**Kick-off: pole-mounted fuse for 10 kV lines**

Rural network operators want a single-pole outdoor drop-out expulsion fuse cutout to protect pole transformers. When it clears a fault, the fuse tube must swing down so that a lineman can see the open gap from the ground. He works it from below with an insulated hook stick, lifts the tube away for line work, and fits a new link with a spanner. It is not for switching load.

**Volume and money.** 20,000 a year, at a works cost of no more than €70. We make line fittings. Tooling is capped at €150,000 for the whole product. Assembly is bench work by semi-skilled people, with no hand fitting.

**Electrical**
- 12 kV highest voltage, 100 A continuous, 5.8 kA breaking.
- 75 kV impulse, 42 kV for one minute.
- At least 120 mm of air and 240 mm of creepage from live metal to earthed metal.
- The 100 A link holds 130 A and parts within 300 s at 200 A.

**Handling**
- Closing takes no more than 200 N at the stick, opening no more than 60 N.
- The opening mechanism survives a 100 N shove against its stop.
- The stick's hook needs eyes of 26 mm bore.

**Interfaces**
- Each line terminal is an M12 stud for a cable lug with a 13 mm hole and a palm up to 5 mm thick.
- The crossarm bracket ends in a level flat bar 40 mm wide. Its two M12 bolts are 40 mm apart, the first 20 mm from the end. Our part goes underneath.
- The cable dropper can pull sideways on the upper terminal with 150 N in wind.

**Size and mass.** One person carries it up the pole, so 8 kg at most. Closed, it must fit our standard carton: 400 mm front to back, 470 mm high.

**Environment.** Rain, ice and sun for 25 years, without repainting.

---

**What has to be held apart**

The crossarm is earthed and both terminals are live, so I need 120 mm of air and 240 mm of creepage twice, once from each end to the mounting. Two separate posts on a steel base would do it, but they need four cemented ends instead of two. One post clamped at its waist does the same job, and the cost aim settles it.

For the post I weigh glazed porcelain against a glass-fibre rod in a silicone housing. The rod would save weight, but porcelain comes to about 4 kg of the 8 kg allowed, and it needs no moulding tool. Porcelain it is: 325 mm long, 68 mm core, sheds 102 mm across. Above the band there are 146 mm of post and five sheds, each adding about 22 mm of surface: 146 + 5 × 22 = 256 mm. Four sheds would give 234 mm and fail. The slightly longer lower part carries six, 23.5 mm apart instead of 25.5 mm. The carton has room for one more shed pitch of 25.5 mm, but not for two.

The dropper's 150 N at the stud's tip acts 192 mm above the band. That is 29 N·m on a 68 mm core, or 0.9 MPa, which is nothing for porcelain.

**Where the tube stands**

The tube hangs in hooks 105 mm in front of the post's axis and leans out 10°. Upright on the same hinge, the upper contact would come within about 112 mm of the band. At 20° the pull ring would push the depth to about 409 mm, over the carton's 400. At 10° the nearest live point above the band and outside the tube, the foot of the rocker's contact plate, is 63 mm out from the band and 113 mm above it, so about 130 mm away. As the rocker trips, the foot dips to 125 mm. With the band 10 mm higher it would dip to 117 mm, so the band sits near the middle of the post, and the sheds below it are closed up to make room. The nearest live point below, the top of the lower contact lug, is 55 mm out and 112 mm down, so 125 mm away as well.

The mounting tail is bent 20°, which tips the whole post forward. The closed tube then stands 30° from plumb and falls outward by its own weight. It comes to rest 148° from closed. With a straight tail it would rest at about 168°, almost on the buffer that it meets at 170°.

**Letting go when the link melts**

The usual answer is a toggle at the hinge with a spring that throws out the link. I prefer a rocker on top of the tube, held down by the link itself, because it saves the spring and the ejector. The rocker's nose stands behind a tongue in the hood with 4 mm of overlap. The tongue pushes back with about 60 N, 38 mm above the rocker's pin. The link pulls 51 mm from that pin, so its tension is 60 × 38 / 51 = 45 N. On a 2 mm silver element that is 14 MPa. When the element parts, the rocker needs about 10° to drop the nose clear, and it has 18°.

The contact leaves must not hold the rocker up, so the land they press on is an arc of 27.5 mm about the rocker's pin. Their force passes through the pin and, friction apart, turns nothing.

The tongue's face lies level with the hood's pin, so the contact force cannot lift the hood. To open by hand, the stick lifts the hood's beak. Friction at the tongue costs about 60 × 0.45 × 32 / 75 = 12 N there, plus a few newtons of spring. The hood lifts 14°, which takes the tongue 3.9 mm clear of the nose. A tooth 1.5 mm behind the nose takes the blow if the tube is slammed.

**Contacts that follow**

A solid contact with a coil spring would need a flexible braid. Leaves carry current and press at once. Each end has two C17410 beryllium copper leaves of 0.6 mm and a 0.7 mm stainless backing leaf. Over most of their length the copper section is 26 × 1.2 = 31 mm², or 3.2 A/mm²; near the crown one slit leaf of 12 mm² carries the current for a short way. I estimate 54 N at the top and 51 N at the bottom. The upper stack hangs from a yoke 45 mm above its crown, which gives it 4.2 mm of follow, so a link that slackens by a millimetre does not lose the contact. The contact leaf is slit into two fingers, which halves the fault current at each spot.

**Arc, tube and link**

The tube is epoxy glass, 35 mm outside, wound wet on a vulcanised fibre liner of 17.5 mm bore. The arc boils gas out of the liner, and the gas blows the arc out. I leave both ends open: with one end capped, every MPa would kick the tube with 240 N. The collars of the ferrules stand 251 mm apart.

The link is a silver wire, 2 mm thick and 45 mm long between two crimped barrels on bare copper cords. Silver alone melts at 962 °C, far too hot for the fibre sleeve round it. A tin bead melts at 232 °C and eats through the wire, which looks after slow overloads.

**Making it at 20,000 a year**

The six larger metal pieces of the live path are brass: two brackets, hood, two ferrules, rocker. Milling the hood from solid would start from 2.4 kg of bar. Six pressure dies with slides would swallow the tooling money. Investment casting in CC754S needs only wax dies and gives 3 mm walls; holes, sockets and contact faces are finished afterwards.

Band and saddle are pressed from 3 mm S235, the tail from 6 mm S355. The tail is welded to the saddle, and all three are hot-dip galvanised to at least 55 µm. A 24 mm washer just fits flat under the tail's inner bolt hole. That hole's edge lies 5 mm from the bend, so it is drilled after bending. With the post tipped forward, a push of 100 N straight up under the open hood's beak acts about 278 mm in front of that hole: 27.8 N·m on 159 mm³, or 175 MPa.

Fired porcelain varies by 5 mm either way, and nobody is to fit parts by hand. So both brackets have loose square spigots, and one jig holds them in line and at the tube's length while cement is poured round them. Fibre cushions, picked from 0.5 to 5.5 mm, fill what is left. The stud's head draws a washer against the spigot, so the stud's preload never passes through the cement.

Studs, nuts, washers, screws, carriage bolts, cord and the tin preform are bought.

**Order of assembly**

Studs, leaves and buffer go on the brackets first. The brackets are cemented into the post, and the clamp is bolted on. Ferrules are bonded to the tube in a gauge, the rocker is pinned, and the link is threaded and drawn tight. The tube is hung in its hooks and swung up. The hood goes on last with its spring and pin.

**Check against the brief**

- Air to earth 120 mm: met, about 125 mm at the lower contact, and the same at the rocker's foot as it trips. The margin is thin: a band clamped 5 mm too low or 6 mm too high uses it up, so its height must be set with a gauge.
- Creepage 240 mm: met, about 256 mm on the shorter upper side.
- 12 kV, 75 kV impulse and 42 kV withstand: to be tested.
- 100 A continuous and 5.8 kA breaking: to be tested.
- Link at 130 A and 200 A: to be tested; I estimate about 110 s at 200 A.
- Closing 200 N: to be tested; I estimate 140 N dry, and just under 200 N with rough faces.
- Opening 60 N: to be tested; I estimate about 15 N.
- 100 N shove: to be tested; I estimate about 80 MPa in the bracket's arm where the spring's nest thins it, and the brass yields at 80 to 120 MPa, depending on how fast the casting cools. If the arm stays bent, it must be thicker there. The tail's hole is safe, with 175 MPa of 355 MPa. The clamp has to hold it too, and its grip is open, as below.
- Eyes 26 mm: met, both 26 mm.
- Open gap seen from the ground: met; the tube hangs 148° from closed, with its top end below the hinge.
- New link with a spanner: met; two M6 hexagon screws clamp its tails. The lower one sits between the ferrule's legs and needs a ring or socket spanner.
- M12 terminals and crossarm bolts: met. With a 5 mm palm in place the lower stud still stands 0.9 mm out of its nut, and the tail's 13.5 mm holes are 40 mm apart.
- Dropper load 150 N: met in the post; the clamp's grip is to be tested, because its ears fold at about 1 kN per bolt and the tightening torque must be limited. If the post slips, the ears need ribs or thicker steel.
- Mass 8 kg: met, 6.95 kg.
- Carton: met, 361 mm deep and about 420 mm high when closed.
- 25 years outdoors: to be proven; hot-dip zinc, brass, glaze and painted glass serve it. The band bolts are only zinc-plated, which is too thin a coat, so they must be ordered hot-dip galvanised or in stainless steel. So must the other bought steel screws, studs, nuts and washers, for which no lasting coat is specified yet.
- €70: not costed. The single post, the wax dies and the missing ejector serve it.
- Tooling cap: not costed. Wax dies serve it.

What I accept: a worn liner means a new tube, and nothing locks the cutout open, so the tube must be taken away for line work.

design.py (build123d, millimetres) builds the pieces and their assembly, and ends with product, the parts list, where each made piece names the folder of its shop programs. Its other words: bodies: what moves as one, the first standing still; joins: how the copies of a body hold; joints: a tree, each at 0 in the pose drawn; after: joints that move first; holds_by: the pair that keeps a setting, or hand, or load; lifts_off: kept on by its weight, or free to be pulled out; stops: copies that meet at the end of a range; springs: their two ends; order: each copy with the way it comes from, and how far; show: about six seconds of the product at work; stands: false if it is held, hung or bolted down; mounted: what a wall, door or bench holds; slings: cloth or cord fast to two bodies; bends: pressed aside as the other moves; in_place: wound, tied or threaded where it sits; yearly: how many are made in a year; spec: the ratings, loads, sizes and flows of such a product; turn: leaves its place by turning; tools: tool points with their payload. Part 1 of 2:

FILE: design.py
"""Drop-out expulsion fuse cutout, duckbill type: 12 kV, 100 A."""
from collections import namedtuple
from math import acos, cos, degrees, radians, sin, tan

from build123d import *


# Porcelain post
POST_Z, POST_L, CORE_D, POST_EDGE = 47, 325, 68, 4
SHED_D, SHED_RIM, SHED_ROOT = 102, 4.5, 4
SHED_TOP, SHED_UNDER = 22, 8  # slopes of the flanks
SHED_ROWS = ((17.5, 6, 23.5), (202.5, 5, 25.5))  # height of the first shed, count, pitch; the lower row is closed up under the band
POCKET_MOUTH, POCKET_FOOT, POCKET_L = 32, 36, 40  # dovetailed, sanded and unglazed to key the cement
# One jig holds both brackets in line and at the carrier's length while their square spigots are cemented in
SPIGOT_W, SPIGOT_R, SPIGOT_L = 20, 3, 24
CUSHION_BORE, CUSHION_D, CUSHION_T = 28, 56, 3  # picked from 0.5 to 5.5 thick, for posts that fire 5 longer or shorter
BLEND, SMALL_BLEND = 1, 0.6  # corners of the castings

# Terminals: stud M12, for cable lugs with a 13 hole and a palm up to 5 thick
STUD_D, STUD_HOLE, UPPER_STUD, LOWER_STUD = 12, 13, 70, 65  # the lower stands 6 out of its nut, to leave room for the lug
HEXAGONS = {6: (10, 4, 5.2), 8: (13, 5.3, 6.8), 12: (18, 7.5, 10.8)}  # across flats, head, nut
WASHERS = {4: (4.3, 9, 1), 6: (6.4, 14, 1.5), 12: (13, 24, 2.5)}  # bore, outside, thickness; the conical M4 and M6 are pressed flat
SPRING_WASHERS = {8: (8.1, 14.8, 2), 12: (12.2, 21.1, 2.5)}
STUD_SET = SPIGOT_L - CUSHION_T + WASHERS[12][2]  # the head draws a washer against the spigot, so no preload passes through cement

# Band, saddle and mounting tail
BAND_Z, BAND_H, BAND_T, BAND_BEND, BAND_GAP = 211, 30, 3, 3, 11
EAR_END, EAR_R, BOLT_Y, BOLT_SQUARE, BOLT_HOLE = 60, 3, 49, 9, 9
TAIL_Z, TAIL_W, TAIL_T = 215, 40, 6
TAIL_MOVES = (23.5, (-20, 9), 72)  # straights and bends (angle, inner radius)
TAIL_HOLE, TAIL_HOLE_AT, TAIL_PITCH = 13.5, 20, 40  # bar end 40: the crossarm bracket lies on top, held by two M12 bolts

# Upper bracket and hood; the hood's sizes count from its pin
ARM_Z, ARM_T, ARM_W, ARM_TAPER, PAD_D = POST_Z + POST_L + CUSHION_T, 6, 30, 54, 44
PAD_BOSS, PAD_SLOPE, KNOB_D, KNOB_H = 3, 60, 8, 6
HOOD_X, PIN_RISE, LUG_BACK, LUG_T = 72.5, 3, 6, 3.5
YOKE_Z, YOKE_H, YOKE_R = 22, 10, 5  # joins the lugs above the pin and carries the upper leaves inside the hood's peak
HOOD_W, HOOD_WALL, HOOD_LIFT, HEEL_X = 37, 3, 14, -35
HEEL_Z = (-HEEL_X * sin(radians(HOOD_LIFT)) - PIN_RISE) / cos(radians(HOOD_LIFT))
HOOD_RIM = ((HEEL_X, HEEL_Z), (-16, 4.5), (-16, -10.5), (30, -10.5))
BEAK_RIM = (HOOD_RIM[-1], (62, -6.5), (86.5, 5))
HOOD_PEAK = ((21, -10.5), (17, -3), (11.5, 24.5), (0, 38.5), (-4.5, 38.5), (-29, 8.5), (HEEL_X, 8.5))
HOOD_ROOM = ((17, -14), (14, -3), (8.5, 23.5), (-2.2, 36), (-32, 0), (-32, -14))
BEAK_ROWS = ((4, 32.5, 17, 4.2), (13, 23.5, 17, 4.2), (23, 15.5, 16.2, 4), (33, 10, 15.5, 3.4), (44, 7, 15.5, 3),
             (58, 7.2, 17.5, 3), (72, 9.8, 20.5, 3), (86.5, 14.5, 24, 3.1))  # x, roof, half width, roof thickness
BEAK_SHOULDER = 10
TONGUE_W, TONGUE_RAMP, LATCH = 7, 27, 4  # catch and its overlap
STOP_W, STOP_T, STOP_DROP, OVERTRAVEL = 12, 5.5, 8, 1.5  # the tooth behind the nose saves the leaves when the tube is slammed shut
LEDGE_T, LEDGE_Z, SEAT_X, SEAT_Y = 4, 10, (-26, -13), 4  # hood stops behind the lugs, and spring seat
HOOD_PIN, ROCKER_PIN = (5, 4, 8), (4, 3, 6.5)  # body, tail, head
PIN_PLAY, RUN_PLAY, PIN_DOME = 0.1, 0.3, 2

# Hood spring
WIRE_D, COIL_D, COIL_PITCH, COIL_TURNS, SPRING_LEG, SPRING_FREE = 1.6, 8, 1.8, 4, 18, 16
LEG_DOWN, LEG_UP, NEST_W, NEST_L = 1, 12, 11, 27
COIL_ANGLE = 360 * COIL_TURNS + 180 - LEG_DOWN - LEG_UP
NEST_Z, SEAT_Z = (SPRING_LEG * sin(radians(a)) + (COIL_D + WIRE_D) / 2 * cos(radians(a)) for a in (LEG_DOWN, LEG_UP))

# Leaf stacks: contact leaf and second leaf of C17410, which conducts half as well as copper, and a steel backing leaf
# foot: each side of the screws; root: angle of the bend there; free: how much further it stands when the tube is out
# wing: its free edge (along the leg, depth behind it); reach: how far along the leg it bears on the second leaf
Stack = namedtuple("Stack", "foot root free slants toe wing reach")
UPPER_STACK = Stack(5, -10, 6.5, (25.5, 43, 35), 7, ((13.5, 7),), 10)  # follows 4.2 at 54 N, more than a link can slacken or grow
LOWER_STACK = Stack(7.5, 65, -4.5, (13.5, 27, 20), 9, ((13.5, 3.5), (17.5, 5.5), (17.5, 12.5)), 15)  # follows 2 at 51 N
LEAF_T, LEAF_W, LEAF_R, LEAF_CORNER = (0.6, 0.6, 0.7), 26, 3.2, 2
KNEE, LEG, CROWN, HEAD_W, WING_R, WING_ROOT = 40, 14.5, 90, 21, 1.8, (2, 13.5)
SLIT_W, SLIT_X = 1.6, 6  # two fingers halve the fault current at each spot and straddle the castings' seams
SCREW_Y, SCREW_D, SCREW_HOLE, SCREW_L = 7, 4, 4.5, 10

# Hinge bracket
HINGE_X, HINGE_Z, TRUNNION_D, HOOK_PLAY = 105, 26.5, 12, 0.6
DECK_Z, DECK_T, DECK_L = POST_Z - CUSHION_T, 6, 67
CHEEK_GAP, CHEEK_T, RIB_T, RIM_W = 43, 4, 1.5, 3
FLARE, FLARE_L = 1.5, 10  # leads the carrier in between the cheeks
CHEEK_RIM = ((18, DECK_Z - DECK_T), (24, 21), (39, 6.5), (69, 3), (104, 8), (121, 20), (126.5, 38), (123.5, 59.5))
HOOK_TOP, HOOK_MOUTH, HORN_TOP, HORN_X, HORN_FOOT = 62.5, 114, 65, 93.5, 83
WINDOW = ((46.5, 16), (88.5, 16), (88.5, 36.5), (64, 36.5))
WALL_X, WALL_Z = (32, 38), 11  # cross wall behind the buffer
HANGING, DROP = 148, 170  # on its 20 degree mounting the tube hangs clear of the buffer, and meets it only as it swings through

BUFFER_W, BUFFER_NOSE, BUFFER_Z = 34, 70, (0, 19)
BUFFER_HEEL, GROOVE_W, GROOVE_L = 56, 10, 15  # the groove clears the collar screw
STEM_Z, STEM_D, BARB, BARB_L = 19, 8, 0.8, 5

# Fuse carrier; heights count along the tube from the trunnions
LEAN, OFFSET = 10, 18
TUBE_D, TUBE_Z, TUBE_L = 35, 14, 311
LINER_D, BORE, BOND = 24, 17.5, 0.1
COLLAR_D, LOWER_COLLAR, UPPER_COLLAR = 41, (14, 38), (289, 317.5)  # bonded in a gauge that holds trunnions and rocker pin parallel
BOSS_D, BOSS_H, COLLAR_SCREW_L = 8, 1.5, 8  # thread for the collar screw, which is set in the ferrule's wet epoxy
AXLE_D, WEB_W, WEB_BACK, STAY_W, STAY_T, STAY_L = 15, 20, -24, 14, 7, 12
LEG_TOP = ((-20, 24), (-6, 24))  # where the trunnions' legs meet the collar
BLOCK_X, BLOCK_Z = -22.5, 6  # seat of the lower link screw between the legs
LIFT_X, LIFT_Z, LIFT_T = -31, -7.5, 4.5  # lifting eye, uppermost when the tube hangs
PLATE_W, PLATE_T = 24, 4.5
LOWER_FACE, LOWER_PLATE = -13, (27, 57.5)  # contact lug, upright, from the trunnions
FLANGE_D, FLANGE_T, RIB_W = 42.5, 4.5, 4
RING_AT, RING_D, RING_BORE = (41, 300.5), 36, 26  # eye for the hook stick
PIVOT, EYE_R, FORK_T, FORK_PLAY = (-53.5, 318.5), 6, 4, 0.5

# Rocker; its sizes count from its pin
ROCKER_W, ROCKER_TOP, ROCKER_REST, ROCKER_TURN, ROCKER_HEEL = 12, 15, 7, 18, 5
UPPER_FACE, PLATE_FOOT, PLATE_SHOULDER, NOSE_W = -25, -7, 26, 14
LAND_R, LAND_W, LAND_FOOT = 27.5, 20, 0  # contact land, round about the pin so that the leaves do not turn the rocker
CLAMP_X, CLAMP_D, LINK_SCREW, LINK_SCREW_L = 18.5, 15, 6, 16
TIP_R, TIP_SLOPE = 2.5, 10

# Fuse link, 100 A: a silver element crimped between two bare stranded cords
LINK_X, LINK_D, LOOP_R, LOOP_NECK, LOOP_WRAP = -2.5, 5, 5.6, 60, 240
ELEMENT_Z, ELEMENT_D, ELEMENT_FREE = 215, 2, 45
BEAD_D, BEAD_L = 4, 5  # tin, which eats through the element from 232 C: the link holds 130 A and parts within 300 s at 200 A
BARREL_D, BARREL_L, BARREL_GRIP = 7.5, 18, 10  # as crimped
SLEEVE_BORE, SLEEVE_D, SLEEVE_L = 8.5, 10.5, 90

BASE = (Align.CENTER, Align.CENTER, Align.MIN)
HANG = (Align.CENTER, Align.CENTER, Align.MAX)
SOCKET_D = TUBE_D + 2 * BOND
CORED_D = SOCKET_D - 0.8
HOOD_Z = ARM_Z + ARM_T + PIN_RISE
CARRIER = Pos(HINGE_X, 0, HINGE_Z) * Rot(0, LEAN, 0) * Pos(OFFSET, 0, 0)
ROCKER_AT = (CARRIER * Pos(PIVOT[0], 0, PIVOT[1])).position
NOSE_TOP = HOOD_Z + LATCH / 2 - ROCKER_AT.Z
CATCH_X = ROCKER_AT.X + UPPER_FACE + PLATE_T - HOOD_X
STOP_X = CATCH_X - PLATE_T - OVERTRAVEL
FORK_W = ROCKER_W + 2 * (FORK_PLAY + FORK_T)
LOOP_L = 2 * LOOP_R * sin(radians(LOOP_NECK))
TAIL_GAP = ELEMENT_FREE / 2 + BARREL_L - BARREL_GRIP
TIP_AT = (LINK_X - LINK_D / 2 - TIP_R - PIVOT[0], ROCKER_REST + TIP_R)


def polar(length, angle):
    return Vector(length * cos(radians(angle)), length * sin(radians(angle)))


def centre_line(moves, thick, start=(0, 0), heading=0):
    """The middle of a bent strip or wire: numbers are straights, pairs are (angle, inner radius)."""
    with BuildLine(mode=Mode.PRIVATE) as path:
        for move in moves:
            if isinstance(move, tuple):
                start = JernArc(start, polar(1, heading), move[1] + thick / 2, move[0]) @ 1
                heading += move[0]
            else:
                start = PolarLine(start, move, heading) @ 1
    return path.wire()


def outline(*points):
    return Polygon(*points, align=None)


def near(shapes, x, y=0, z=0):
    return shapes.sort_by_distance((x, y, z))[0]


def make_insulator():
    core, rim = CORE_D / 2, SHED_D / 2 - SHED_RIM
    with BuildPart() as part:
        with BuildSketch(Plane.XZ) as section:
            Rectangle(core, POST_L, align=Align.MIN)
            for z in (first + i * pitch for first, count, pitch in SHED_ROWS for i in range(count)):
                top, under = (Vector(rim, z) + polar(SHED_RIM, a) for a in (90 - SHED_TOP, SHED_UNDER - 90))
                with BuildLine():
                    Polyline(top, (core, top.Y + (top.X - core) * tan(radians(SHED_TOP))),
                             (core, under.Y - (under.X - core) * tan(radians(SHED_UNDER))), under)
                    ThreePointArc(under, (SHED_D / 2, z), top)
                make_face()
            roots = [v for v in section.vertices() if abs(v.X - core) < 0.01 and 0 < v.Y < POST_L]
            fillet(roots, SHED_ROOT)
            for end, way in ((0, 1), (POST_L, -1)):
                fillet(near(section.vertices(), core, end), POST_EDGE)
                with Locations((0, end)):
                    add(pocket_section(way), mode=Mode.SUBTRACT)
        revolve(axis=Axis.Z)
    return part.part


def pocket_section(way=1):
    with BuildSketch(mode=Mode.PRIVATE) as section:
        outline(*((0, 0), (POCKET_MOUTH / 2, 0), (POCKET_FOOT / 2, way * POCKET_L), (0, way * POCKET_L))[::way])
        fillet(near(section.vertices(), POCKET_FOOT / 2, way * POCKET_L), 4)
    return section.sketch


def spigot():
    with BuildPart(mode=Mode.PRIVATE) as part:
        with BuildSketch():
            RectangleRounded(SPIGOT_W, SPIGOT_W, SPIGOT_R)
        extrude(amount=-SPIGOT_L)
    return part.part


def make_cement():
    with BuildPart() as part:
        with BuildSketch(Plane.XZ):
            add(pocket_section(-1))
        revolve(axis=Axis.Z)
        add(Pos(0, 0, CUSHION_T) * spigot(), mode=Mode.SUBTRACT)
        with Locations((0, 0, -STUD_SET)):
            Cylinder(WASHERS[12][1] / 2, WASHERS[12][2], align=BASE, mode=Mode.SUBTRACT)
        with BuildSketch(Plane.XY.offset(-STUD_SET)):
            RegularPolygon(HEXAGONS[STUD_D][0] / 2, 6, major_radius=False)
        extrude(amount=-HEXAGONS[STUD_D][1], mode=Mode.SUBTRACT)
    return part.part


def make_ring(bore, outside, length):
    with BuildPart(mode=Mode.PRIVATE) as part:
        Cylinder(outside / 2, length, align=BASE)
        Hole(bore / 2)
    return part.part


def make_cushion():
    return make_ring(CUSHION_BORE, CUSHION_D, CUSHION_T)


def band_line():
    """The middle of one half of the clamp, from ear to ear."""
    reach, ear = CORE_D / 2 + BAND_T + BAND_BEND, BAND_GAP / 2 + BAND_T + BAND_BEND
    turn = degrees(acos(ear / reach))
    flat = EAR_END - reach * sin(radians(turn))
    moves = (flat, (-turn, BAND_BEND), (2 * turn, CORE_D / 2), (-turn, BAND_BEND), flat)
    return centre_line(moves, BAND_T, ((BAND_GAP + BAND_T) / 2, -EAR_END), 90)


def make_band(square=True):
    with BuildPart() as part:
        with BuildSketch():
            trace(band_line(), BAND_T)
        extrude(amount=BAND_H / 2, both=True)
        fillet([e for e in part.edges().filter_by(Axis.X) if abs(e.center().Y) > EAR_END - 1], EAR_R)
        with BuildSketch(Plane.YZ):
            with Locations((-BOLT_Y, 0), (BOLT_Y, 0)):
                Rectangle(BOLT_SQUARE, BOLT_SQUARE) if square else Circle(BOLT_HOLE / 2)
        extrude(amount=BAND_GAP, mode=Mode.SUBTRACT)
    return part.part


def make_saddle():
    return make_band(square=False)


TAIL_START = ((CORE_D / 2 + BAND_T) ** 2 - (TAIL_W / 2) ** 2) ** 0.5
TAIL_LINE = centre_line(TAIL_MOVES, TAIL_T, (TAIL_START, 0))
OUTER_BOLT = Pos((TAIL_LINE @ 1).X, 0, (TAIL_LINE @ 1).Y) * Rot(0, -TAIL_MOVES[1][0], 0) * Pos(-TAIL_HOLE_AT, 0, 0)
INNER_BOLT = OUTER_BOLT * Pos(-TAIL_PITCH, 0, 0)


def make_mounting_tail():
    with BuildPart() as part:
        with BuildSketch(Plane.XZ):
            trace(TAIL_LINE, TAIL_T)
        extrude(amount=TAIL_W / 2, both=True)
        Cylinder(CORE_D / 2 + BAND_T, 2 * TAIL_T, mode=Mode.SUBTRACT)
        with Locations(OUTER_BOLT, INNER_BOLT):
            Cylinder(TAIL_HOLE / 2, 2 * TAIL_T, mode=Mode.SUBTRACT)
    return part.part


def leaf_moves(stack, layer):
    """Layer 0 is the contact leaf, 1 the second leaf, 2 the backing leaf; their bends nest."""
    inside = LEAF_T[layer + 1:] if stack.root > 0 else LEAF_T[:layer]
    moves = (2 * stack.foot, (stack.root, LEAF_R + sum(inside)), stack.slants[layer])
    return moves if layer else (*moves, (-KNEE, LEAF_R), LEG, (CROWN, LEAF_R), stack.toe)


def leaf_line(stack, layer, count=None):
    return centre_line(leaf_moves(stack, layer)[:count], LEAF_T[layer], (-stack.foot, LEAF_T[layer] / 2))


def make_leaf(stack, layer):
    """The origin lies under the foot, between its screws. The contact's wings bear on the second leaf."""
    with BuildPart() as part:
        for count, width in ((3, LEAF_W), (None, HEAD_W))[:1 if layer else 2]:
            with BuildSketch(Plane.XZ):
                trace(leaf_line(stack, layer, count), LEAF_T[layer])
            extrude(amount=width / 2, both=True)
        corners = [(leaf_line(stack, layer) @ at, side * w / 2) for at, w in ((0, LEAF_W), (1, width)) for side in (1, -1)]
        fillet([near(part.edges(), end.X, y, end.Y) for end, y in corners], LEAF_CORNER)
        if not layer:
            start = leaf_line(stack, 0, 4) @ 1
            with Locations(Pos(start.X, 0, start.Y) * Rot(0, KNEE - stack.root, 0)):
                add(contact_wings(stack))
                with Locations((SLIT_X, 0)):
                    Box(2 * LEG, SLIT_W, 3 * LEG, align=(Align.MIN, Align.CENTER, Align.CENTER), mode=Mode.SUBTRACT)
        with Locations((0, -SCREW_Y), (0, SCREW_Y)):
            Cylinder(SCREW_HOLE / 2, LEAF_T[layer], align=BASE, mode=Mode.SUBTRACT)
    return part.part


def wing_outline(stack):
    """Along the leg and behind it; the back edge lies on the second leaf."""
    behind = (LEAF_R + LEAF_T[0]) / cos(radians(KNEE)) - LEAF_R - LEAF_T[0] / 2
    return [*[(x, 0) for x in WING_ROOT], *stack.wing, *[(x, behind + x * tan(radians(KNEE))) for x in (stack.reach, WING_ROOT[0])]]


def contact_wings(stack):
    with BuildPart(mode=Mode.PRIVATE) as part:
        with BuildSketch(Plane.YZ):
            trace(centre_line((HEAD_W / 2, (90, WING_R), LEG), LEAF_T[0]), LEAF_T[0])
        extrude(amount=2 * LEG)
        with BuildSketch(Plane.XZ):
            outline(*[(x, depth or -LEAF_T[0]) for x, depth in wing_outline(stack)])
        extrude(amount=LEAF_W, both=True, mode=Mode.INTERSECT)
        mirror(about=Plane.XZ)
    return part.part


def crown(stack):
    """The centre of the contact's crown, from its screws."""
    end = leaf_line(stack, 0, 5) @ 1
    return end + polar(LEAF_R + LEAF_T[0] / 2, stack.root - KNEE + 90)


STACK_T, CROWN_R = sum(LEAF_T), LEAF_R + LEAF_T[0]
CROWN_Z = ARM_Z + YOKE_Z - crown(UPPER_STACK).X - ROCKER_AT.Z
ARM_L = ROCKER_AT.X - ((LAND_R + CROWN_R) ** 2 - CROWN_Z ** 2) ** 0.5 + crown(UPPER_STACK).Y - STACK_T
LOWER_SCREW_X = HINGE_X + LOWER_FACE - CROWN_R - crown(LOWER_STACK).X


def make_upper_bracket(machined=True):
    pin, back = (HOOD_X, ARM_T + PIN_RISE), HOOD_X - LUG_BACK
    with BuildPart() as part:
        with BuildSketch():
            Circle(PAD_D / 2)
            flank = [polar(PAD_D / 2, 80), (ARM_TAPER, ARM_W / 2), (ARM_L, ARM_W / 2)]
            outline(*[(x, -y) for x, y, *_ in flank], *flank[::-1])
        extrude(amount=ARM_T)
        with Locations((0, 0, ARM_T)):
            Cone(PAD_D / 2 - BLEND, PAD_D / 2 - BLEND - PAD_BOSS * tan(radians(PAD_SLOPE)), PAD_BOSS, align=BASE)
        with BuildSketch(Plane.YZ.offset(back)) as arch:  # lugs and yoke
            Rectangle(ARM_W, YOKE_Z + YOKE_H / 2, align=BASE[1:])
            fillet(arch.vertices().group_by(Axis.Y)[-1], YOKE_R)
            with Locations((0, ARM_T)):
                RectangleRounded(ARM_W - 2 * LUG_T, YOKE_Z - YOKE_H / 2 - ARM_T, BLEND, align=BASE[1:], mode=Mode.SUBTRACT)
        extrude(amount=ARM_L - back)
        with BuildPart(mode=Mode.SUBTRACT) as nest:  # for the spring
            with Locations((ARM_L - NEST_L, 0, pin[1] - NEST_Z)):
                Box(2 * NEST_L, NEST_W, ARM_T, align=(Align.MIN, Align.CENTER, Align.MIN))
            fillet(nest.edges(), SMALL_BLEND)
        with Locations((HOOD_X, 0)):
            Cylinder(KNOB_D / 2, KNOB_H, align=HANG)
        fillet(part.edges().sort_by(Axis.Z)[0], KNOB_H / 2)
        add(spigot())
        fillet([near(part.edges(), SPIGOT_W / 2), near(part.edges(), HOOD_X - KNOB_D / 2)], SMALL_BLEND)
        Hole(STUD_HOLE / 2)
        if machined:
            with Locations(Plane.YZ.offset(ARM_L)):
                with Locations((-SCREW_Y, YOKE_Z), (SCREW_Y, YOKE_Z)):
                    Cylinder(SCREW_D / 2, ARM_L - back, align=HANG, mode=Mode.SUBTRACT)
            with Locations(Plane.XZ * Pos(pin)):
                Cylinder((HOOD_PIN[0] + RUN_PLAY) / 2, ARM_W, mode=Mode.SUBTRACT)
    return part.part


def beak(inward=0.0):
    """The duckbill's body; inward = 1 gives the room inside it."""
    with BuildPart(mode=Mode.PRIVATE) as part:
        for x, roof, half, thick in BEAK_ROWS:
            with BuildSketch(Plane.YZ.offset(x)) as row:
                outline(*[(y * (half - inward * HOOD_WALL), z) for y, z in
                          ((-1, -14), (1, -14), (1, roof - inward * thick), (-1, roof - inward * thick))])
                fillet(row.vertices().group_by(Axis.Y)[-1], BEAK_SHOULDER - inward * HOOD_WALL)
        loft()
    return part.part


def below_rim(half):
    with BuildPart(mode=Mode.PRIVATE) as part:
        with BuildSketch(Plane.XZ):
            with BuildLine():
                ThreePointArc(*BEAK_RIM)
                Polyline(BEAK_RIM[-1], (120, BEAK_RIM[-1][1]), (120, -40), (-70, -40), (-70, HEEL_Z), *HOOD_RIM)
            make_face()
        extrude(amount=half, both=True)
    return part.part


def hood_room():
    """The hollow under the hood, less its tongue, tooth, stop ledges and spring seat."""
    inside = HOOD_W / 2 - HOOD_WALL
    with BuildPart(mode=Mode.PRIVATE) as part:
        with BuildSketch(Plane.XZ):
            outline(*HOOD_ROOM)
        extrude(amount=inside, both=True)
        with Locations(*[(-LUG_BACK, side * inside, LEDGE_Z) for side in (1, -1)]):
            Box(LEDGE_T, 2 * LUG_T, 30, align=(Align.MAX, Align.CENTER, Align.MIN), mode=Mode.SUBTRACT)
        fillet([e for e in part.edges() if e.center().Z > 0], SMALL_BLEND)
        add(beak(1))
        with BuildSketch(Plane.XZ):
            outline((CATCH_X, -LATCH / 2), (CATCH_X + 2, -LATCH / 2), (CATCH_X + TONGUE_RAMP, 5), (CATCH_X, 20))
        extrude(amount=TONGUE_W / 2, both=True, mode=Mode.SUBTRACT)
        with BuildSketch(Plane.XZ):
            outline((STOP_X - STOP_T, -STOP_DROP), (STOP_X, -STOP_DROP), (STOP_X, 20), (STOP_X - STOP_T - 2, 20))
        extrude(amount=STOP_W / 2, both=True, mode=Mode.SUBTRACT)
        with Locations((SEAT_X[0], -SEAT_Y, SEAT_Z)):
            Box(SEAT_X[1] - SEAT_X[0], TONGUE_W, 30, align=(Align.MIN, Align.CENTER, Align.MIN), mode=Mode.SUBTRACT)
    return part.part


def make_hood(machined=True):
    with BuildPart() as part:
        with BuildSketch(Plane.XZ) as cheek:
            outline(*HOOD_PEAK, (HEEL_X, -14), (HOOD_PEAK[0][0], -14))
            fillet([near(cheek.vertices(), *p) for p in HOOD_PEAK[1:3]], 20)
            fillet([near(cheek.vertices(), *p) for p in HOOD_PEAK[3:6]], 2)
        extrude(amount=HOOD_W / 2, both=True)
        fillet([e for e in part.edges().filter_by(Axis.Y, reverse=True) if e.center().Z > -14 and e.center().X > HEEL_X], 1.2)
        add(beak())
        add(hood_room(), mode=Mode.SUBTRACT)
        add(below_rim(HOOD_W), mode=Mode.SUBTRACT)
        for side in (1, -1):  # roots of tongue and spring seat
            roots = ((CATCH_X + TONGUE_RAMP / 2, side * TONGUE_W / 2, LATCH), (sum(SEAT_X) / 2, side * TONGUE_W / 2 - SEAT_Y, 2 * SEAT_Z))
            fillet([near(part.edges(), *root) for root in roots], SMALL_BLEND)
        if machined:
            for d, align in ((HOOD_PIN[0], BASE), (HOOD_PIN[1], HANG)):
                Cylinder((d + PIN_PLAY) / 2, HOOD_W, rotation=(90, 0, 0), align=align, mode=Mode.SUBTRACT)
    return part.part


def pin_profile(pin, grip, wall):
    """A shouldered rivet, from the rim of its head to the far face."""
    return [(pin[2] / 2, 0), (pin[0] / 2, 0), (pin[0] / 2, wall - grip), (pin[1] / 2, wall - grip), (pin[1] / 2, -grip)]


def make_pin(pin, grip, wall):
    peened = 0.75 * pin[1]
    with BuildPart() as part:
        with BuildSketch(Plane.XZ):
            with BuildLine():
                Polyline(*pin_profile(pin, grip, wall), (peened, -grip))
                TangentArc((0, -grip - PIN_DOME), (peened, -grip), tangent=(1, 0))
                Line((0, -grip - PIN_DOME), (0, PIN_DOME))
                TangentArc((0, PIN_DOME), (pin[2] / 2, 0), tangent=(1, 0))
            make_face()
        revolve(axis=Axis.Z)
    return part.part


def make_hood_pin():
    return make_pin(HOOD_PIN, HOOD_W, HOOD_WALL)


def make_rocker_pin():
    return make_pin(ROCKER_PIN, FORK_W, FORK_T)


def spring_line():
    height = COIL_PITCH * COIL_ANGLE / 360
    with BuildLine(mode=Mode.PRIVATE) as path:
        coil = Helix(COIL_PITCH, height, COIL_D / 2, center=(0, 0, -height / 2))
        Line(coil @ 0 - polar(SPRING_LEG, 90), coil @ 0)
        Line(coil @ 1, coil @ 1 + polar(SPRING_LEG, 90 + COIL_ANGLE))
    return path.wire()


def make_hood_spring():
    path = spring_line()
    with BuildPart() as part:
        with BuildSketch(Plane(path @ 0, z_dir=path % 0)):
            Circle(WIRE_D / 2)
        sweep(path=path, is_frenet=True)
    return part.part


def make_hinge_bracket(machined=True):
    half, hook, under = CHEEK_GAP / 2, (TRUNNION_D + HOOK_PLAY) / 2, DECK_Z - DECK_T
    with BuildPart() as part:
        with BuildSketch(Plane.XZ.offset(half)) as cheek:
            with BuildLine():
                Spline(*CHEEK_RIM)
                Polyline(CHEEK_RIM[-1], (HOOK_MOUTH, HOOK_TOP), (HINGE_X + hook, under), (HINGE_X + hook, HINGE_Z))
                ThreePointArc((HINGE_X + hook, HINGE_Z), (HINGE_X, HINGE_Z - hook), (HINGE_X - hook, HINGE_Z))
                Polyline((HINGE_X - hook, HINGE_Z), (HINGE_X - hook, HORN_TOP), (HORN_X, HORN_TOP), (HORN_X - 4, DECK_Z + 5))
                TangentArc((HORN_FOOT, DECK_Z), (HORN_X - 4, DECK_Z + 5), tangent=(1, 0))
                Polyline((HORN_FOOT, DECK_Z), (CHEEK_RIM[0][0], DECK_Z), CHEEK_RIM[0])
            make_face()
            Polygon(*WINDOW, align=None, mode=Mode.SUBTRACT)
            fillet([near(cheek.vertices(), *p) for p in (*WINDOW, CHEEK_RIM[-1], (HOOK_MOUTH, HOOK_TOP))], 3)
        extrude(amount=CHEEK_T)
        with BuildSketch(Plane.XZ.offset(half + CHEEK_T)):  # rib along the top, rising into the horn, and bead round the rim
            outline((0, under), (HORN_X, under), (HINGE_X - hook - 2, HORN_TOP), (0, HORN_TOP))
            with BuildLine(mode=Mode.PRIVATE) as rim:
                Spline(*CHEEK_RIM)
                Line(CHEEK_RIM[-1], rim.line @ 1 + (rim.line % 1) * RIM_W)
            trace(rim.wire(), 2 * RIM_W)
            add(cheek.sketch_local, mode=Mode.INTERSECT)
        extrude(amount=RIB_T)
        outside = part.edges().filter_by_position(Axis.Y, -half - CHEEK_T - 0.1, -half - CHEEK_T + 0.1)
        fillet([near(outside, x, -half - CHEEK_T, z) for x, z in (CHEEK_RIM[3], (WINDOW[3][0], WINDOW[0][1]))], BLEND)
        mirror(about=Plane.XZ)
        with BuildSketch(Plane.XY.offset(under)):
            Circle(half + CHEEK_T + RIB_T)
            Rectangle(DECK_L, CHEEK_GAP + 2 * (CHEEK_T + RIB_T), align=(Align.MIN, Align.CENTER))
        extrude(amount=DECK_T)
        with BuildSketch(Plane.YZ):
            outline(*[(side * (half + out), z) for side, out, z in
                      ((-1, 0, HORN_TOP - FLARE_L), (1, 0, HORN_TOP - FLARE_L), (1, FLARE, HORN_TOP), (-1, FLARE, HORN_TOP))])
        extrude(amount=2 * HINGE_X, mode=Mode.SUBTRACT)
        with BuildSketch(Plane.YZ.offset(WALL_X[0])):
            outline((-half, WALL_Z), (half, WALL_Z), (half, under), (-half, under))
            with Locations((0, STEM_Z)):
                Circle(STEM_D / 2, mode=Mode.SUBTRACT)
        extrude(amount=WALL_X[1] - WALL_X[0])
        add(Pos(0, 0, DECK_Z) * Rot(180, 0, 0) * spigot())
        roots = [(x + way * 5, side * half, under) for x, way in zip(WALL_X, (-1, 1)) for side in (1, -1)]
        roots += [(x, y, z) for x in WALL_X for y, z in ((0, under), (half, HINGE_Z), (-half, HINGE_Z))]
        fillet([near(part.edges(), *root) for root in (*roots, (SPIGOT_W / 2, 0, DECK_Z))], SMALL_BLEND)
        Hole(STUD_HOLE / 2)
        if machined:
            with Locations((LOWER_SCREW_X, -SCREW_Y, under), (LOWER_SCREW_X, SCREW_Y, under)):
                Cylinder(SCREW_D / 2, DECK_T, align=BASE, mode=Mode.SUBTRACT)
    return part.part


def make_buffer():
    """Snapped into the cross wall; its face cradles the lower collar, and gives some 20 degrees under the falling tube."""
    (behind, back), (low, high) = WALL_X, BUFFER_Z
    with BuildPart() as part:
        with BuildSketch(Plane.XZ) as section:
            outline((back, WALL_Z), (BUFFER_HEEL, low), (BUFFER_NOSE, low), (BUFFER_NOSE, high), (back, 2 * STEM_Z - WALL_Z))
            fillet(section.vertices(), BLEND)
        extrude(amount=BUFFER_W / 2, both=True)
        with Locations((HINGE_X - OFFSET, 0)):
            Hole(COLLAR_D / 2)
        with BuildSketch(Pos(BUFFER_NOSE, 0)):
            SlotOverall(2 * GROOVE_L, GROOVE_W)
        extrude(amount=2 * high, mode=Mode.SUBTRACT)
        with Locations(Plane.YZ.offset(behind) * Pos(0, STEM_Z)):
            Cylinder(STEM_D / 2, back - behind, align=BASE)
            Cone(STEM_D / 2 - BARB, STEM_D / 2 + BARB, BARB_L, align=HANG)
    return part.part


def make_fuse_tube():
    return make_ring(LINER_D + 2 * BOND, TUBE_D, TUBE_L)


def make_arc_liner():
    return make_ring(BORE, LINER_D, TUBE_L)


def contact_plate(face, corners):
    """An upright plate with round corners, in a frame that leans with the tube."""
    with BuildPart(mode=Mode.PRIVATE) as part:
        with BuildSketch(Plane.YZ.offset(face)) as plate:
            outline(*corners, *[(-y, z) for y, z in corners[::-1]])
            fillet(plate.vertices(), 3)
        extrude(amount=PLATE_T)
    return Rot(0, -LEAN, 0) * part.part


def make_lower_ferrule(socket=SOCKET_D, machined=True):
    low, high = LOWER_COLLAR
    with BuildPart() as part:
        with Locations((0, 0, low)):
            Cylinder(COLLAR_D / 2, high - low, align=BASE)
        fillet(part.edges().filter_by(GeomType.CIRCLE), 1)
        with Locations((0, 0, (low + high) / 2)):
            Cylinder(BOSS_D / 2, COLLAR_D / 2 + BOSS_H, rotation=(0, 90, 0), align=BASE)
        with BuildSketch(Plane.XZ):  # legs
            with Locations((-OFFSET, 0)):
                Circle(AXLE_D / 2)
            outline(Vector(-OFFSET, 0) + polar(AXLE_D / 2, 165), Vector(-OFFSET, 0) + polar(AXLE_D / 2, -10), *LEG_TOP[::-1])
        extrude(amount=COLLAR_D / 2, both=True)
        with Locations((0, 0, BLOCK_Z)):
            Box(4 * OFFSET, WEB_W, AXLE_D, align=HANG, mode=Mode.SUBTRACT)
        with BuildSketch(Plane.XZ) as web:  # the link's tail bends round its front corner
            front, back = LINK_X - LINK_D / 2, LIFT_X - LIFT_T
            outline((back, BLOCK_Z), (front, BLOCK_Z), (front, BLOCK_Z + 4), (-BORE / 2, low), (-OFFSET, low), (-OFFSET, high), (WEB_BACK, high),
                    (WEB_BACK, low + 11), (BLOCK_X - 5.5, low + 6), (back, BLOCK_Z + 4.5))
            fillet(near(web.vertices(), front, BLOCK_Z), TIP_R)
        extrude(amount=WEB_W / 2, both=True)
        with BuildPart() as eye:
            with Locations(Plane.YZ.offset(back) * Pos(0, LIFT_Z)):
                add(make_ring(RING_BORE, RING_D, LIFT_T))
            fillet(eye.edges().filter_by(GeomType.CIRCLE).group_by(Axis.X)[0], BLEND)
        with Locations((-OFFSET, 0, 0)):
            add(contact_plate(LOWER_FACE, [(PLATE_W / 2, z) for z in LOWER_PLATE]))
        with Locations((WEB_BACK + 1, 0, high - 1.5)):
            Box(STAY_L, STAY_W, STAY_T, align=(Align.MAX, Align.CENTER, Align.MAX))
        fillet(part.edges(Select.NEW), BLEND)
        with Locations(*[Plane.XZ.offset(side * COLLAR_D / 2) * Pos(-OFFSET, 0) for side in (1, -1)]):
            Cylinder(TRUNNION_D / 2, CHEEK_GAP - COLLAR_D + 2 * (CHEEK_T + 1))
        roots = [(-OFFSET, side * COLLAR_D / 2, TRUNNION_D / 2) for side in (1, -1)]
        roots += [(LIFT_X, 0, BLOCK_Z), (COLLAR_D / 2, 0, (low + high + BOSS_D) / 2)]
        fillet([near(part.edges(), *root) for root in roots], SMALL_BLEND)
        with Locations((0, 0, low)):  # the tube's end stands on the legs
            Cylinder(socket / 2, high - low, align=BASE, mode=Mode.SUBTRACT)
        if machined:
            with Locations((0, 0, (low + high) / 2)):
                Cylinder(SCREW_D / 2, COLLAR_D, rotation=(0, 90, 0), align=BASE, mode=Mode.SUBTRACT)
            with Locations((BLOCK_X, 0, BLOCK_Z)):
                Cylinder(LINK_SCREW / 2, LINK_SCREW_L - 2, align=BASE, mode=Mode.SUBTRACT)
    return part.part


FORK_FLOOR = PIVOT[0] + EYE_R * cos(radians(ROCKER_TURN)) + ROCKER_HEEL * sin(radians(ROCKER_TURN))


def make_upper_ferrule(socket=SOCKET_D, machined=True):
    low, high = UPPER_COLLAR
    under, rest, wall = high - FLANGE_T, PIVOT[1] + ROCKER_REST, SOCKET_D / 2 + 0.4
    with BuildPart() as part:
        with Locations((0, 0, low)):
            Cylinder(COLLAR_D / 2, high - low, align=BASE)
        fillet(part.edges().sort_by(Axis.Z)[0], 1)
        with BuildSketch(Plane.XY.offset(under)):  # flange and pivot arm
            Circle(FLANGE_D / 2)
            outline((PIVOT[0], FORK_W / 2), (PIVOT[0], -FORK_W / 2), (FORK_FLOOR, -FORK_W / 2), (-10, -16), (-10, 16), (FORK_FLOOR, FORK_W / 2))
        extrude(amount=FLANGE_T)
        with BuildSketch(Plane.XZ):  # gusset
            outline((FORK_FLOOR + 1, under), (-wall, low + 9), (-wall, under))
        extrude(amount=RIB_W / 2, both=True)
        fillet([near(part.edges(), x, side * RIB_W / 2, z) for side in (1, -1)
                for x, z in (((FORK_FLOOR - FLANGE_D / 2) / 2, under), (-COLLAR_D / 2, (low + high) / 2))], BLEND)
        with BuildSketch(Plane.XZ):  # rest for the rocker, web of the ring
            outline((-FLANGE_D / 2, high), (-wall, high), (-wall, rest), (-FLANGE_D / 2, rest))
            outline((wall, low + 3), (RING_AT[0] - 12, low + 3), (RING_AT[0] - 10, under - 1), (wall + 2.5, rest - 1), (wall, rest - 1))
            with Locations(RING_AT):
                Circle((RING_D + RING_BORE) / 4, mode=Mode.SUBTRACT)
        extrude(amount=RIB_W / 2, both=True)
        fillet([e for e in part.edges(Select.NEW).filter_by(Axis.Z) if e.center().Z < under], SMALL_BLEND)
        with Locations(Plane.XZ * Pos(RING_AT)):
            Torus((RING_D + RING_BORE) / 4, (RING_D - RING_BORE) / 4)
        with Locations(Plane.XZ * Pos(PIVOT)):
            Cylinder(EYE_R, FORK_W)
        with Locations((FORK_FLOOR, 0, PIVOT[1])):
            Box(3 * EYE_R, FORK_W - 2 * FORK_T, 3 * EYE_R, align=(Align.MAX, Align.CENTER, Align.CENTER), mode=Mode.SUBTRACT)
        with Locations((0, 0, low)):
            Cylinder(socket / 2, high - low, align=BASE, mode=Mode.SUBTRACT)
        if machined:
            with Locations((PIVOT[0], 0, PIVOT[1])):
                for d, align in ((ROCKER_PIN[0], BASE), (ROCKER_PIN[1], HANG)):
                    Cylinder((d + PIN_PLAY) / 2, FORK_W, rotation=(90, 0, 0), align=align, mode=Mode.SUBTRACT)
    return part.part


TIP_TOP = Vector(TIP_AT) + polar(TIP_R, 90 - TIP_SLOPE)
SLOPE_X = TIP_TOP.X - (ROCKER_TOP - TIP_TOP.Y) / tan(radians(TIP_SLOPE))


def make_rocker(machined=True):
    with BuildPart() as part:
        with BuildSketch(Plane.XZ):
            with BuildLine():
                Polyline(TIP_TOP, (SLOPE_X, ROCKER_TOP), (-11, ROCKER_TOP), (-26, 18), (-22.5, -1), (0, 1.5), (30, ROCKER_REST), (TIP_AT[0], ROCKER_REST))
                TangentArc((TIP_AT[0], ROCKER_REST), TIP_TOP, tangent=(1, 0))
            make_face()
            Circle(EYE_R - 0.5)
            outline((0, -ROCKER_HEEL), (EYE_R, -ROCKER_HEEL), (EYE_R - 1, 4), (0, 4))  # stop heel
        extrude(amount=ROCKER_W / 2, both=True)
        add(contact_plate(UPPER_FACE, [(PLATE_W / 2, PLATE_FOOT), (PLATE_W / 2, PLATE_SHOULDER - 7), (NOSE_W / 2 + 1, PLATE_SHOULDER + 2), (NOSE_W / 2, NOSE_TOP)]))
        fillet(part.edges(Select.NEW), BLEND)
        with BuildSketch(Plane.XZ * Rot(0, 0, LEAN)) as land:
            Circle(LAND_R)
            with Locations((UPPER_FACE, LAND_FOOT)):
                Rectangle(LAND_R, LAND_R, align=(Align.MAX, Align.MIN), mode=Mode.INTERSECT)
            fillet(near(land.vertices(), -LAND_R, LAND_FOOT), 1.5)
        extrude(amount=LAND_W / 2, both=True)
        fillet(near(part.edges(), *(Rot(0, -LEAN, 0) * Pos(UPPER_FACE, 0, LAND_FOOT)).position), SMALL_BLEND)
        with Locations((CLAMP_X, 0, ROCKER_REST)):  # seat for the link's loop
            Cylinder(CLAMP_D / 2, ROCKER_TOP - ROCKER_REST, align=BASE)
        if machined:
            with Locations((CLAMP_X, 0, 0)):
                Hole(LINK_SCREW / 2)
            Cylinder((ROCKER_PIN[0] + RUN_PLAY) / 2, ROCKER_W, rotation=(90, 0, 0), mode=Mode.SUBTRACT)
    return part.part


LINK_BEND = TIP_R + LINK_D / 2
EASE = TIP_R * tan(radians(TIP_SLOPE / 2))
UPPER_RUN = (SLOPE_X - CLAMP_X - LOOP_L - EASE, (-TIP_SLOPE, TIP_R), (TIP_TOP.X - SLOPE_X) / cos(radians(TIP_SLOPE)) - EASE,
             (TIP_SLOPE - 90, TIP_R), PIVOT[1] + TIP_AT[1] - ELEMENT_Z - TAIL_GAP)
LOWER_RUN = (LINK_X - BLOCK_X - LINK_BEND - LOOP_L, (90, TIP_R), ELEMENT_Z - TAIL_GAP - BLOCK_Z - TIP_R)


def make_tail(run):
    """A loop round the link screw at the origin, then the run into the tube."""
    loop = centre_line(((LOOP_NECK, LOOP_R - LINK_D / 2), (-LOOP_WRAP, LOOP_R - LINK_D / 2)), LINK_D, (LOOP_L, 0), 180)
    path = Wire([*loop.edges(), *(Plane.XZ * centre_line(run, LINK_D, (LOOP_L, 0))).edges()])
    with BuildPart() as part:
        with BuildSketch(Plane(path @ 0, z_dir=path % 0)):
            Circle(LINK_D / 2)
        sweep(path=path)
    return part.part


def make_element():
    with BuildPart() as part:
        Cylinder(ELEMENT_D / 2, 2 * TAIL_GAP)
    return part.part


def make_crimp_barrel():
    with BuildPart() as part:
        Cylinder(BARREL_D / 2, BARREL_L, align=BASE)
        with Locations((0, 0, BARREL_L)):
            CounterBoreHole(ELEMENT_D / 2, LINK_D / 2, BARREL_GRIP)
    return part.part


def make_link_sleeve():
    """Glued on the upper barrel; the lower one hangs free in it."""
    with BuildPart() as part:
        Cylinder(SLEEVE_D / 2, SLEEVE_L, align=BASE)
        with Locations(Rot(180, 0, 0)):
            CounterBoreHole((BARREL_D + BOND) / 2, SLEEVE_BORE / 2, SLEEVE_L - BARREL_GRIP)
    return part.part


def hexagon(flats, height):
    with BuildPart(mode=Mode.PRIVATE) as part:
        Cylinder(0.58 * flats, height, align=BASE)
        chamfer(part.edges().filter_by(GeomType.CIRCLE), 0.07 * flats)
        with BuildSketch():
            RegularPolygon(flats / 2, 6, major_radius=False)
        extrude(amount=height, mode=Mode.INTERSECT)
    return part.part


def make_bolt(d, length):
    with BuildPart(mode=Mode.PRIVATE) as part:
        Cylinder(d / 2, length, align=HANG)
        chamfer(part.edges().sort_by(Axis.Z)[0], 0.6)
        add(hexagon(*HEXAGONS[d][:2]))
    return part.part


def make_nut(d):
    with BuildPart() as part:
        add(hexagon(HEXAGONS[d][0], HEXAGONS[d][2]))
        Hole(d / 2)
    return part.part


def make_spring_washer(d):
    bore, outside, thick = SPRING_WASHERS[d]
    with BuildPart() as part:
        add(make_ring(bore, outside, thick))
        with Locations(Location((outside / 2, 0, thick / 2), (30, 0, 0))):
            Box(outside / 2, 0.5, 4 * thick, mode=Mode.SUBTRACT)
    return part.part


def make_carriage_bolt():
    """DIN 603 M8 x 30."""
    with BuildPart() as part:
        with BuildSketch(Plane.XZ):
            with BuildLine():
                Polyline((10, 0), (3.6, 0), (3.6, -8), (4, -8), (4, -29.3), (3.3, -30), (0, -30), (0, 4.5))
                TangentArc((0, 4.5), (10, 0), tangent=(1, 0))
            make_face()
        revolve(axis=Axis.Z)
        Box(8, 8, 5, align=HANG)
    return part.part


def make_pan_screw(length):
    """ISO 7045 M4."""
    with BuildPart() as part:
        Cylinder(SCREW_D, 3.1, align=BASE)
        fillet(part.edges().sort_by(Axis.Z)[-1], 1.7)
        with Locations((0, 0, 3.1)):
            for turn in (0, 90):
                Box(4.4, 0.9, 1.8, rotation=(0, 0, turn), align=HANG, mode=Mode.SUBTRACT)
        Cylinder(SCREW_D / 2, length, align=HANG)
        chamfer(part.edges().sort_by(Axis.Z)[0], 0.45)
    return part.part

if __name__ == "__main__":
    flip, across = Rot(180, 0, 0), Rot(90, 0, 0)
    post_ends = [Pos(0, 0, POST_Z + POST_L), Pos(0, 0, POST_Z) * flip]
    terminals = [end * Pos(0, 0, CUSHION_T + thick) for end, thick in zip(post_ends, (ARM_T + PAD_BOSS, DECK_T))]
    lock, nut, plain = SPRING_WASHERS[12][2], HEXAGONS[12][2], WASHERS[12][2]
    ears = [Pos(BAND_GAP / 2 + BAND_T, side * BOLT_Y, BAND_Z) * Rot(0, 90, 0) for side in (-1, 1)]
    behind_ears = [ear * Pos(0, 0, -BAND_GAP - 2 * BAND_T) * flip for ear in ears]
    anchors = [end * Pos(0, 0, -STUD_SET) for end in post_ends]
    upper_seat, lower_seat = Pos(ARM_L + STACK_T, 0, ARM_Z + YOKE_Z) * Rot(0, 90, 0), Pos(LOWER_SCREW_X, 0, DECK_Z)
    layers = [Pos(0, 0, sum(LEAF_T[:layer])) for layer in range(3)]
    leaf_screws = [seat * Pos(0, y) for seat in (upper_seat, lower_seat * Pos(0, 0, STACK_T)) for y in (-SCREW_Y, SCREW_Y)]
    hood_at, rocker_at = Pos(HOOD_X, 0, HOOD_Z), CARRIER * Pos(PIVOT[0], 0, PIVOT[1])
    spring_at = hood_at * across * Rot(0, 0, LEG_DOWN - 90)
    clamps = [rocker_at * Pos(CLAMP_X, 0, ROCKER_TOP), CARRIER * Pos(BLOCK_X, 0, BLOCK_Z) * flip]
    link_at = CARRIER * Pos(LINK_X, 0, ELEMENT_Z)
    cement, cushion, barrel = make_cement(), make_cushion(), make_crimp_barrel()
    assembly = Compound(children=[
        Pos(0, 0, POST_Z) * make_insulator(),  # Insulator-1
        *[end * cement for end in post_ends],  # Cement
        anchors[0] * flip * make_bolt(STUD_D, UPPER_STUD),  # Upper stud-1
        anchors[1] * flip * make_bolt(STUD_D, LOWER_STUD),  # Lower stud-1
        *[end * cushion for end in post_ends],  # Cushion
        *[at * Pos(0, 0, nut + plain) * make_spring_washer(12) for at in terminals],  # Terminal spring washer
        *[at * Pos(0, 0, z) * make_nut(12) for z in (0, nut + plain + lock) for at in terminals],  # Terminal nut
        *[at * make_ring(*WASHERS[12]) for at in (*anchors, *[at * Pos(0, 0, nut) for at in terminals])],  # Terminal washer
        Pos(0, 0, BAND_Z) * make_band(),  # Band-1
        Pos(0, 0, BAND_Z) * Rot(0, 0, 180) * make_saddle(),  # Saddle-1
        Pos(0, 0, TAIL_Z) * Rot(0, 0, 180) * make_mounting_tail(),  # Mounting tail-1
        *[ear * make_carriage_bolt() for ear in ears],  # Band bolt
        *[at * make_spring_washer(8) for at in behind_ears],  # Band spring washer
        *[at * Pos(0, 0, SPRING_WASHERS[8][2]) * make_nut(8) for at in behind_ears],  # Band nut
        Pos(0, 0, ARM_Z) * make_upper_bracket(),  # Upper bracket-1
        hood_at * make_hood(),  # Hood-1
        hood_at * across * Pos(0, 0, HOOD_W / 2) * make_hood_pin(),  # Hood pin-1
        spring_at * make_hood_spring(),  # Hood spring-1
        upper_seat * flip * layers[0] * make_leaf(UPPER_STACK, 0),  # Upper contact leaf-1
        upper_seat * flip * layers[1] * make_leaf(UPPER_STACK, 1),  # Upper second leaf-1
        upper_seat * flip * layers[2] * make_leaf(UPPER_STACK, 2),  # Upper backing leaf-1
        Location() * make_hinge_bracket(),  # Hinge bracket-1
        Location() * make_buffer(),  # Buffer-1
        lower_seat * layers[0] * make_leaf(LOWER_STACK, 0),  # Lower contact leaf-1
        lower_seat * layers[1] * make_leaf(LOWER_STACK, 1),  # Lower second leaf-1
        lower_seat * layers[2] * make_leaf(LOWER_STACK, 2),  # Lower backing leaf-1
        *[at * make_ring(*WASHERS[4]) for at in leaf_screws],  # Leaf spring washer
        *[at * Pos(0, 0, WASHERS[4][2]) * make_pan_screw(SCREW_L) for at in leaf_screws],  # Leaf screw
        CARRIER * Pos(0, 0, TUBE_Z) * make_fuse_tube(),  # Fuse tube-1
        CARRIER * Pos(0, 0, TUBE_Z) * make_arc_liner(),  # Arc liner-1
        CARRIER * make_lower_ferrule(),  # Lower ferrule-1
        CARRIER * Pos(TUBE_D / 2 + COLLAR_SCREW_L, 0, sum(LOWER_COLLAR) / 2) * Rot(0, 90, 0) * make_pan_screw(COLLAR_SCREW_L),  # Collar screw-1
        CARRIER * make_upper_ferrule(),  # Upper ferrule-1
        rocker_at * make_rocker(),  # Rocker-1
        rocker_at * across * Pos(0, 0, FORK_W / 2) * make_rocker_pin(),  # Rocker pin-1
        *[at * Pos(0, 0, LINK_D) * make_ring(*WASHERS[6]) for at in clamps],  # Link washer
        *[at * Pos(0, 0, LINK_D + WASHERS[6][2]) * make_bolt(LINK_SCREW, LINK_SCREW_L) for at in clamps],  # Link screw
        clamps[0] * Pos(0, 0, LINK_D / 2) * make_tail(UPPER_RUN),  # Upper link tail-1
        clamps[1] * Pos(0, 0, LINK_D / 2) * flip * make_tail(LOWER_RUN),  # Lower link tail-1
        link_at * make_element(),  # Fuse element-1
        link_at * Pos(0, 0, -BEAD_L / 2) * make_ring(ELEMENT_D + BOND, BEAD_D, BEAD_L),  # Tin bead-1
        *[link_at * way * Pos(0, 0, ELEMENT_FREE / 2) * barrel for way in (Location(), flip)],  # Crimp barrel
        link_at * Pos(0, 0, ELEMENT_FREE / 2 + BARREL_L - SLEEVE_L) * make_link_sleeve(),  # Link sleeve-1
    ])


def made(name, material, finish, **more):
    return {name: {"folder": name.lower().replace(" ", "_"), "material": material, "finish": finish, **more}}


def copies(name, *numbers):
    return [f"{name}-{n}" for n in numbers]


def put(names, way, travel=60):
    return {"put": names.split(", "), "from": list(way), "travel": travel}


def on_carrier(x, z):
    return list((CARRIER * Pos(x, 0, z)).position)


def stack_steps(end, leaves, way, screws):
    steps = [put(f"{end} {leaf} leaf-1", way) for leaf in leaves]
    return [*steps, *[put(", ".join(copies(name, *screws)), way) for name in ("Leaf spring washer", "Leaf screw")]]


def stud_steps(n, stud, way):
    return [put(f"Terminal washer-{n}", -Vector(way)), put(stud, -Vector(way), 80), put(f"Terminal nut-{n}", way)]


def cement_steps(n, bracket, way):
    """The jig holds the spigot in the pocket, and the cement is poured round it."""
    lug = (f"Terminal washer-{n + 2}", f"Terminal spring washer-{n}", f"Terminal nut-{n + 2}")
    return [put(f"Cushion-{n}", way), put(bracket, way), {"put": [f"Cement-{n}"], "in_place": "poured"}, *[put(name, way) for name in lug]]


LEAVES = ("contact", "second", "backing")
UP, DOWN, RIGHT, LEFT, FRONT = (0, 0, 1), (0, 0, -1), (1, 0, 0), (-1, 0, 0), (0, -1, 0)
ALONG, OUTWARD = Vector(sin(radians(LEAN)), 0, cos(radians(LEAN))), Vector(cos(radians(LEAN)), 0, -sin(radians(LEAN)))
HINGE = {"at": [HINGE_X, 0, HINGE_Z], "axis": [0, 1, 0]}
CROSSARM = Plane(Pos(0, 0, TAIL_Z) * Rot(0, 0, 180) * OUTER_BOLT * Pos(0, 0, TAIL_T / 2))
SPRING_TIPS = [list((Pos(HOOD_X, 0, HOOD_Z) * Rot(90, 0, LEG_DOWN - 90) * Pos(spring_line() @ end)).position) for end in (0, 1)]

product = {
    "name": "Drop-out expulsion fuse cutout, 12 kV 100 A",
    "yearly": 20000,
    "pieces": {
        **made("Insulator", "porcelain", "#2a1414 glaze"),
        **made("Cement", "cement", "cement"),
        **made("Cushion", "vulcanised fibre", "#c8705a plastic"),
        **made("Band", "mild steel S235", "zinc steel"),
        **made("Saddle", "mild steel S235", "zinc steel"),
        **made("Mounting tail", "structural steel S355", "zinc steel"),
        **made("Upper bracket", "brass CC754S", "brass"),
        **made("Hood", "brass CC754S", "brass"),
        **made("Hood pin", "phosphor bronze", "phosphor bronze", set=True),
        **made("Hood spring", "stainless spring steel 301", "stainless steel", flexible=True),
        **made("Upper contact leaf", "beryllium copper", "copper", flexible=True),
        **made("Upper second leaf", "beryllium copper", "copper", flexible=True),
        **made("Upper backing leaf", "stainless spring steel 301", "stainless steel", flexible=True),
        **made("Hinge bracket", "brass CC754S", "brass"),
        **made("Buffer", "rubber EPDM", "black rubber"),
        **made("Lower contact leaf", "beryllium copper", "copper", flexible=True),
        **made("Lower second leaf", "beryllium copper", "copper", flexible=True),
        **made("Lower backing leaf", "stainless spring steel 301", "stainless steel", flexible=True),
        **made("Fuse tube", "insulation winding", "#e8c030 paint"),  # epoxy glass, wound wet on the liner
        **made("Arc liner", "insulation winding", "#8a3a2c plastic"),  # wound of vulcanised fibre, which gives the quenching gas
        **made("Lower ferrule", "brass CC754S", "brass"),
        **made("Upper ferrule", "brass CC754S", "brass"),
        **made("Rocker", "brass CC754S", "brass"),
        **made("Rocker pin", "brass C260", "brass", set=True),
        "Upper link tail": {"bought": "bare stranded copper cord, tinned, 16 mm2", "material": "copper cord", "finish": "tin", "grams": 20},
        "Lower link tail": {"bought": "bare stranded copper cord, tinned, 16 mm2, long", "material": "copper cord", "finish": "tin", "grams": 32},
        **made("Fuse element", "fine silver", "silver"),
        **made("Crimp barrel", "copper ETP", "tin", set=True),
        "Tin bead": {"bought": "solder preform sleeve, pure tin, 2.1 x 4 x 5", "material": "tin", "finish": "tin", "grams": 0.3},
        **made("Link sleeve", "insulation winding", "#8a3a2c plastic"),  # wound of vulcanised fibre
        "Upper stud": {"bought": f"ISO4017 M{STUD_D}x{UPPER_STUD}", "finish": "zinc steel"},
        "Lower stud": {"bought": f"ISO4017 M{STUD_D}x{LOWER_STUD}", "finish": "zinc steel"},
        "Terminal nut": {"bought": "ISO4032 M12", "finish": "zinc steel"},
        "Terminal washer": {"bought": "ISO7089 M12", "finish": "zinc steel"},
        "Terminal spring washer": {"bought": "spring lock washer M12, DIN 127 B, 12.2 x 21.1 x 2.5", "material": "zinc steel", "finish": "zinc steel", "grams": 4},
        "Band bolt": {"bought": "carriage bolt M8 x 30, DIN 603, class 4.6, zinc plated", "material": "zinc steel", "finish": "zinc steel", "grams": 16.5,
                      "threads": [{"male": True, "d": 8, "pitch": 1.25, "from": [0, 0, -30], "to": [0, 0, -8]}]},
        "Band spring washer": {"bought": "spring lock washer M8, DIN 127 B, 8.1 x 14.8 x 2", "material": "zinc steel", "finish": "zinc steel", "grams": 1.7},
        "Band nut": {"bought": "ISO4032 M8", "finish": "zinc steel"},
        "Leaf spring washer": {"bought": "conical spring washer M4, DIN 6796, 4.3 x 9 x 1", "material": "stainless steel", "finish": "stainless steel", "grams": 0.4},
        "Leaf screw": {"bought": f"ISO7045 M4x{SCREW_L}", "finish": "brass"},
        "Collar screw": {"bought": f"ISO7045 M4x{COLLAR_SCREW_L}", "finish": "dark grey steel"},
        "Link screw": {"bought": "ISO4017 M6x16", "finish": "dark grey steel"},
        "Link washer": {"bought": "conical spring washer M6, DIN 6796, 6.4 x 14 x 1.5", "material": "zinc steel", "finish": "dark grey steel", "grams": 1.4},
    },
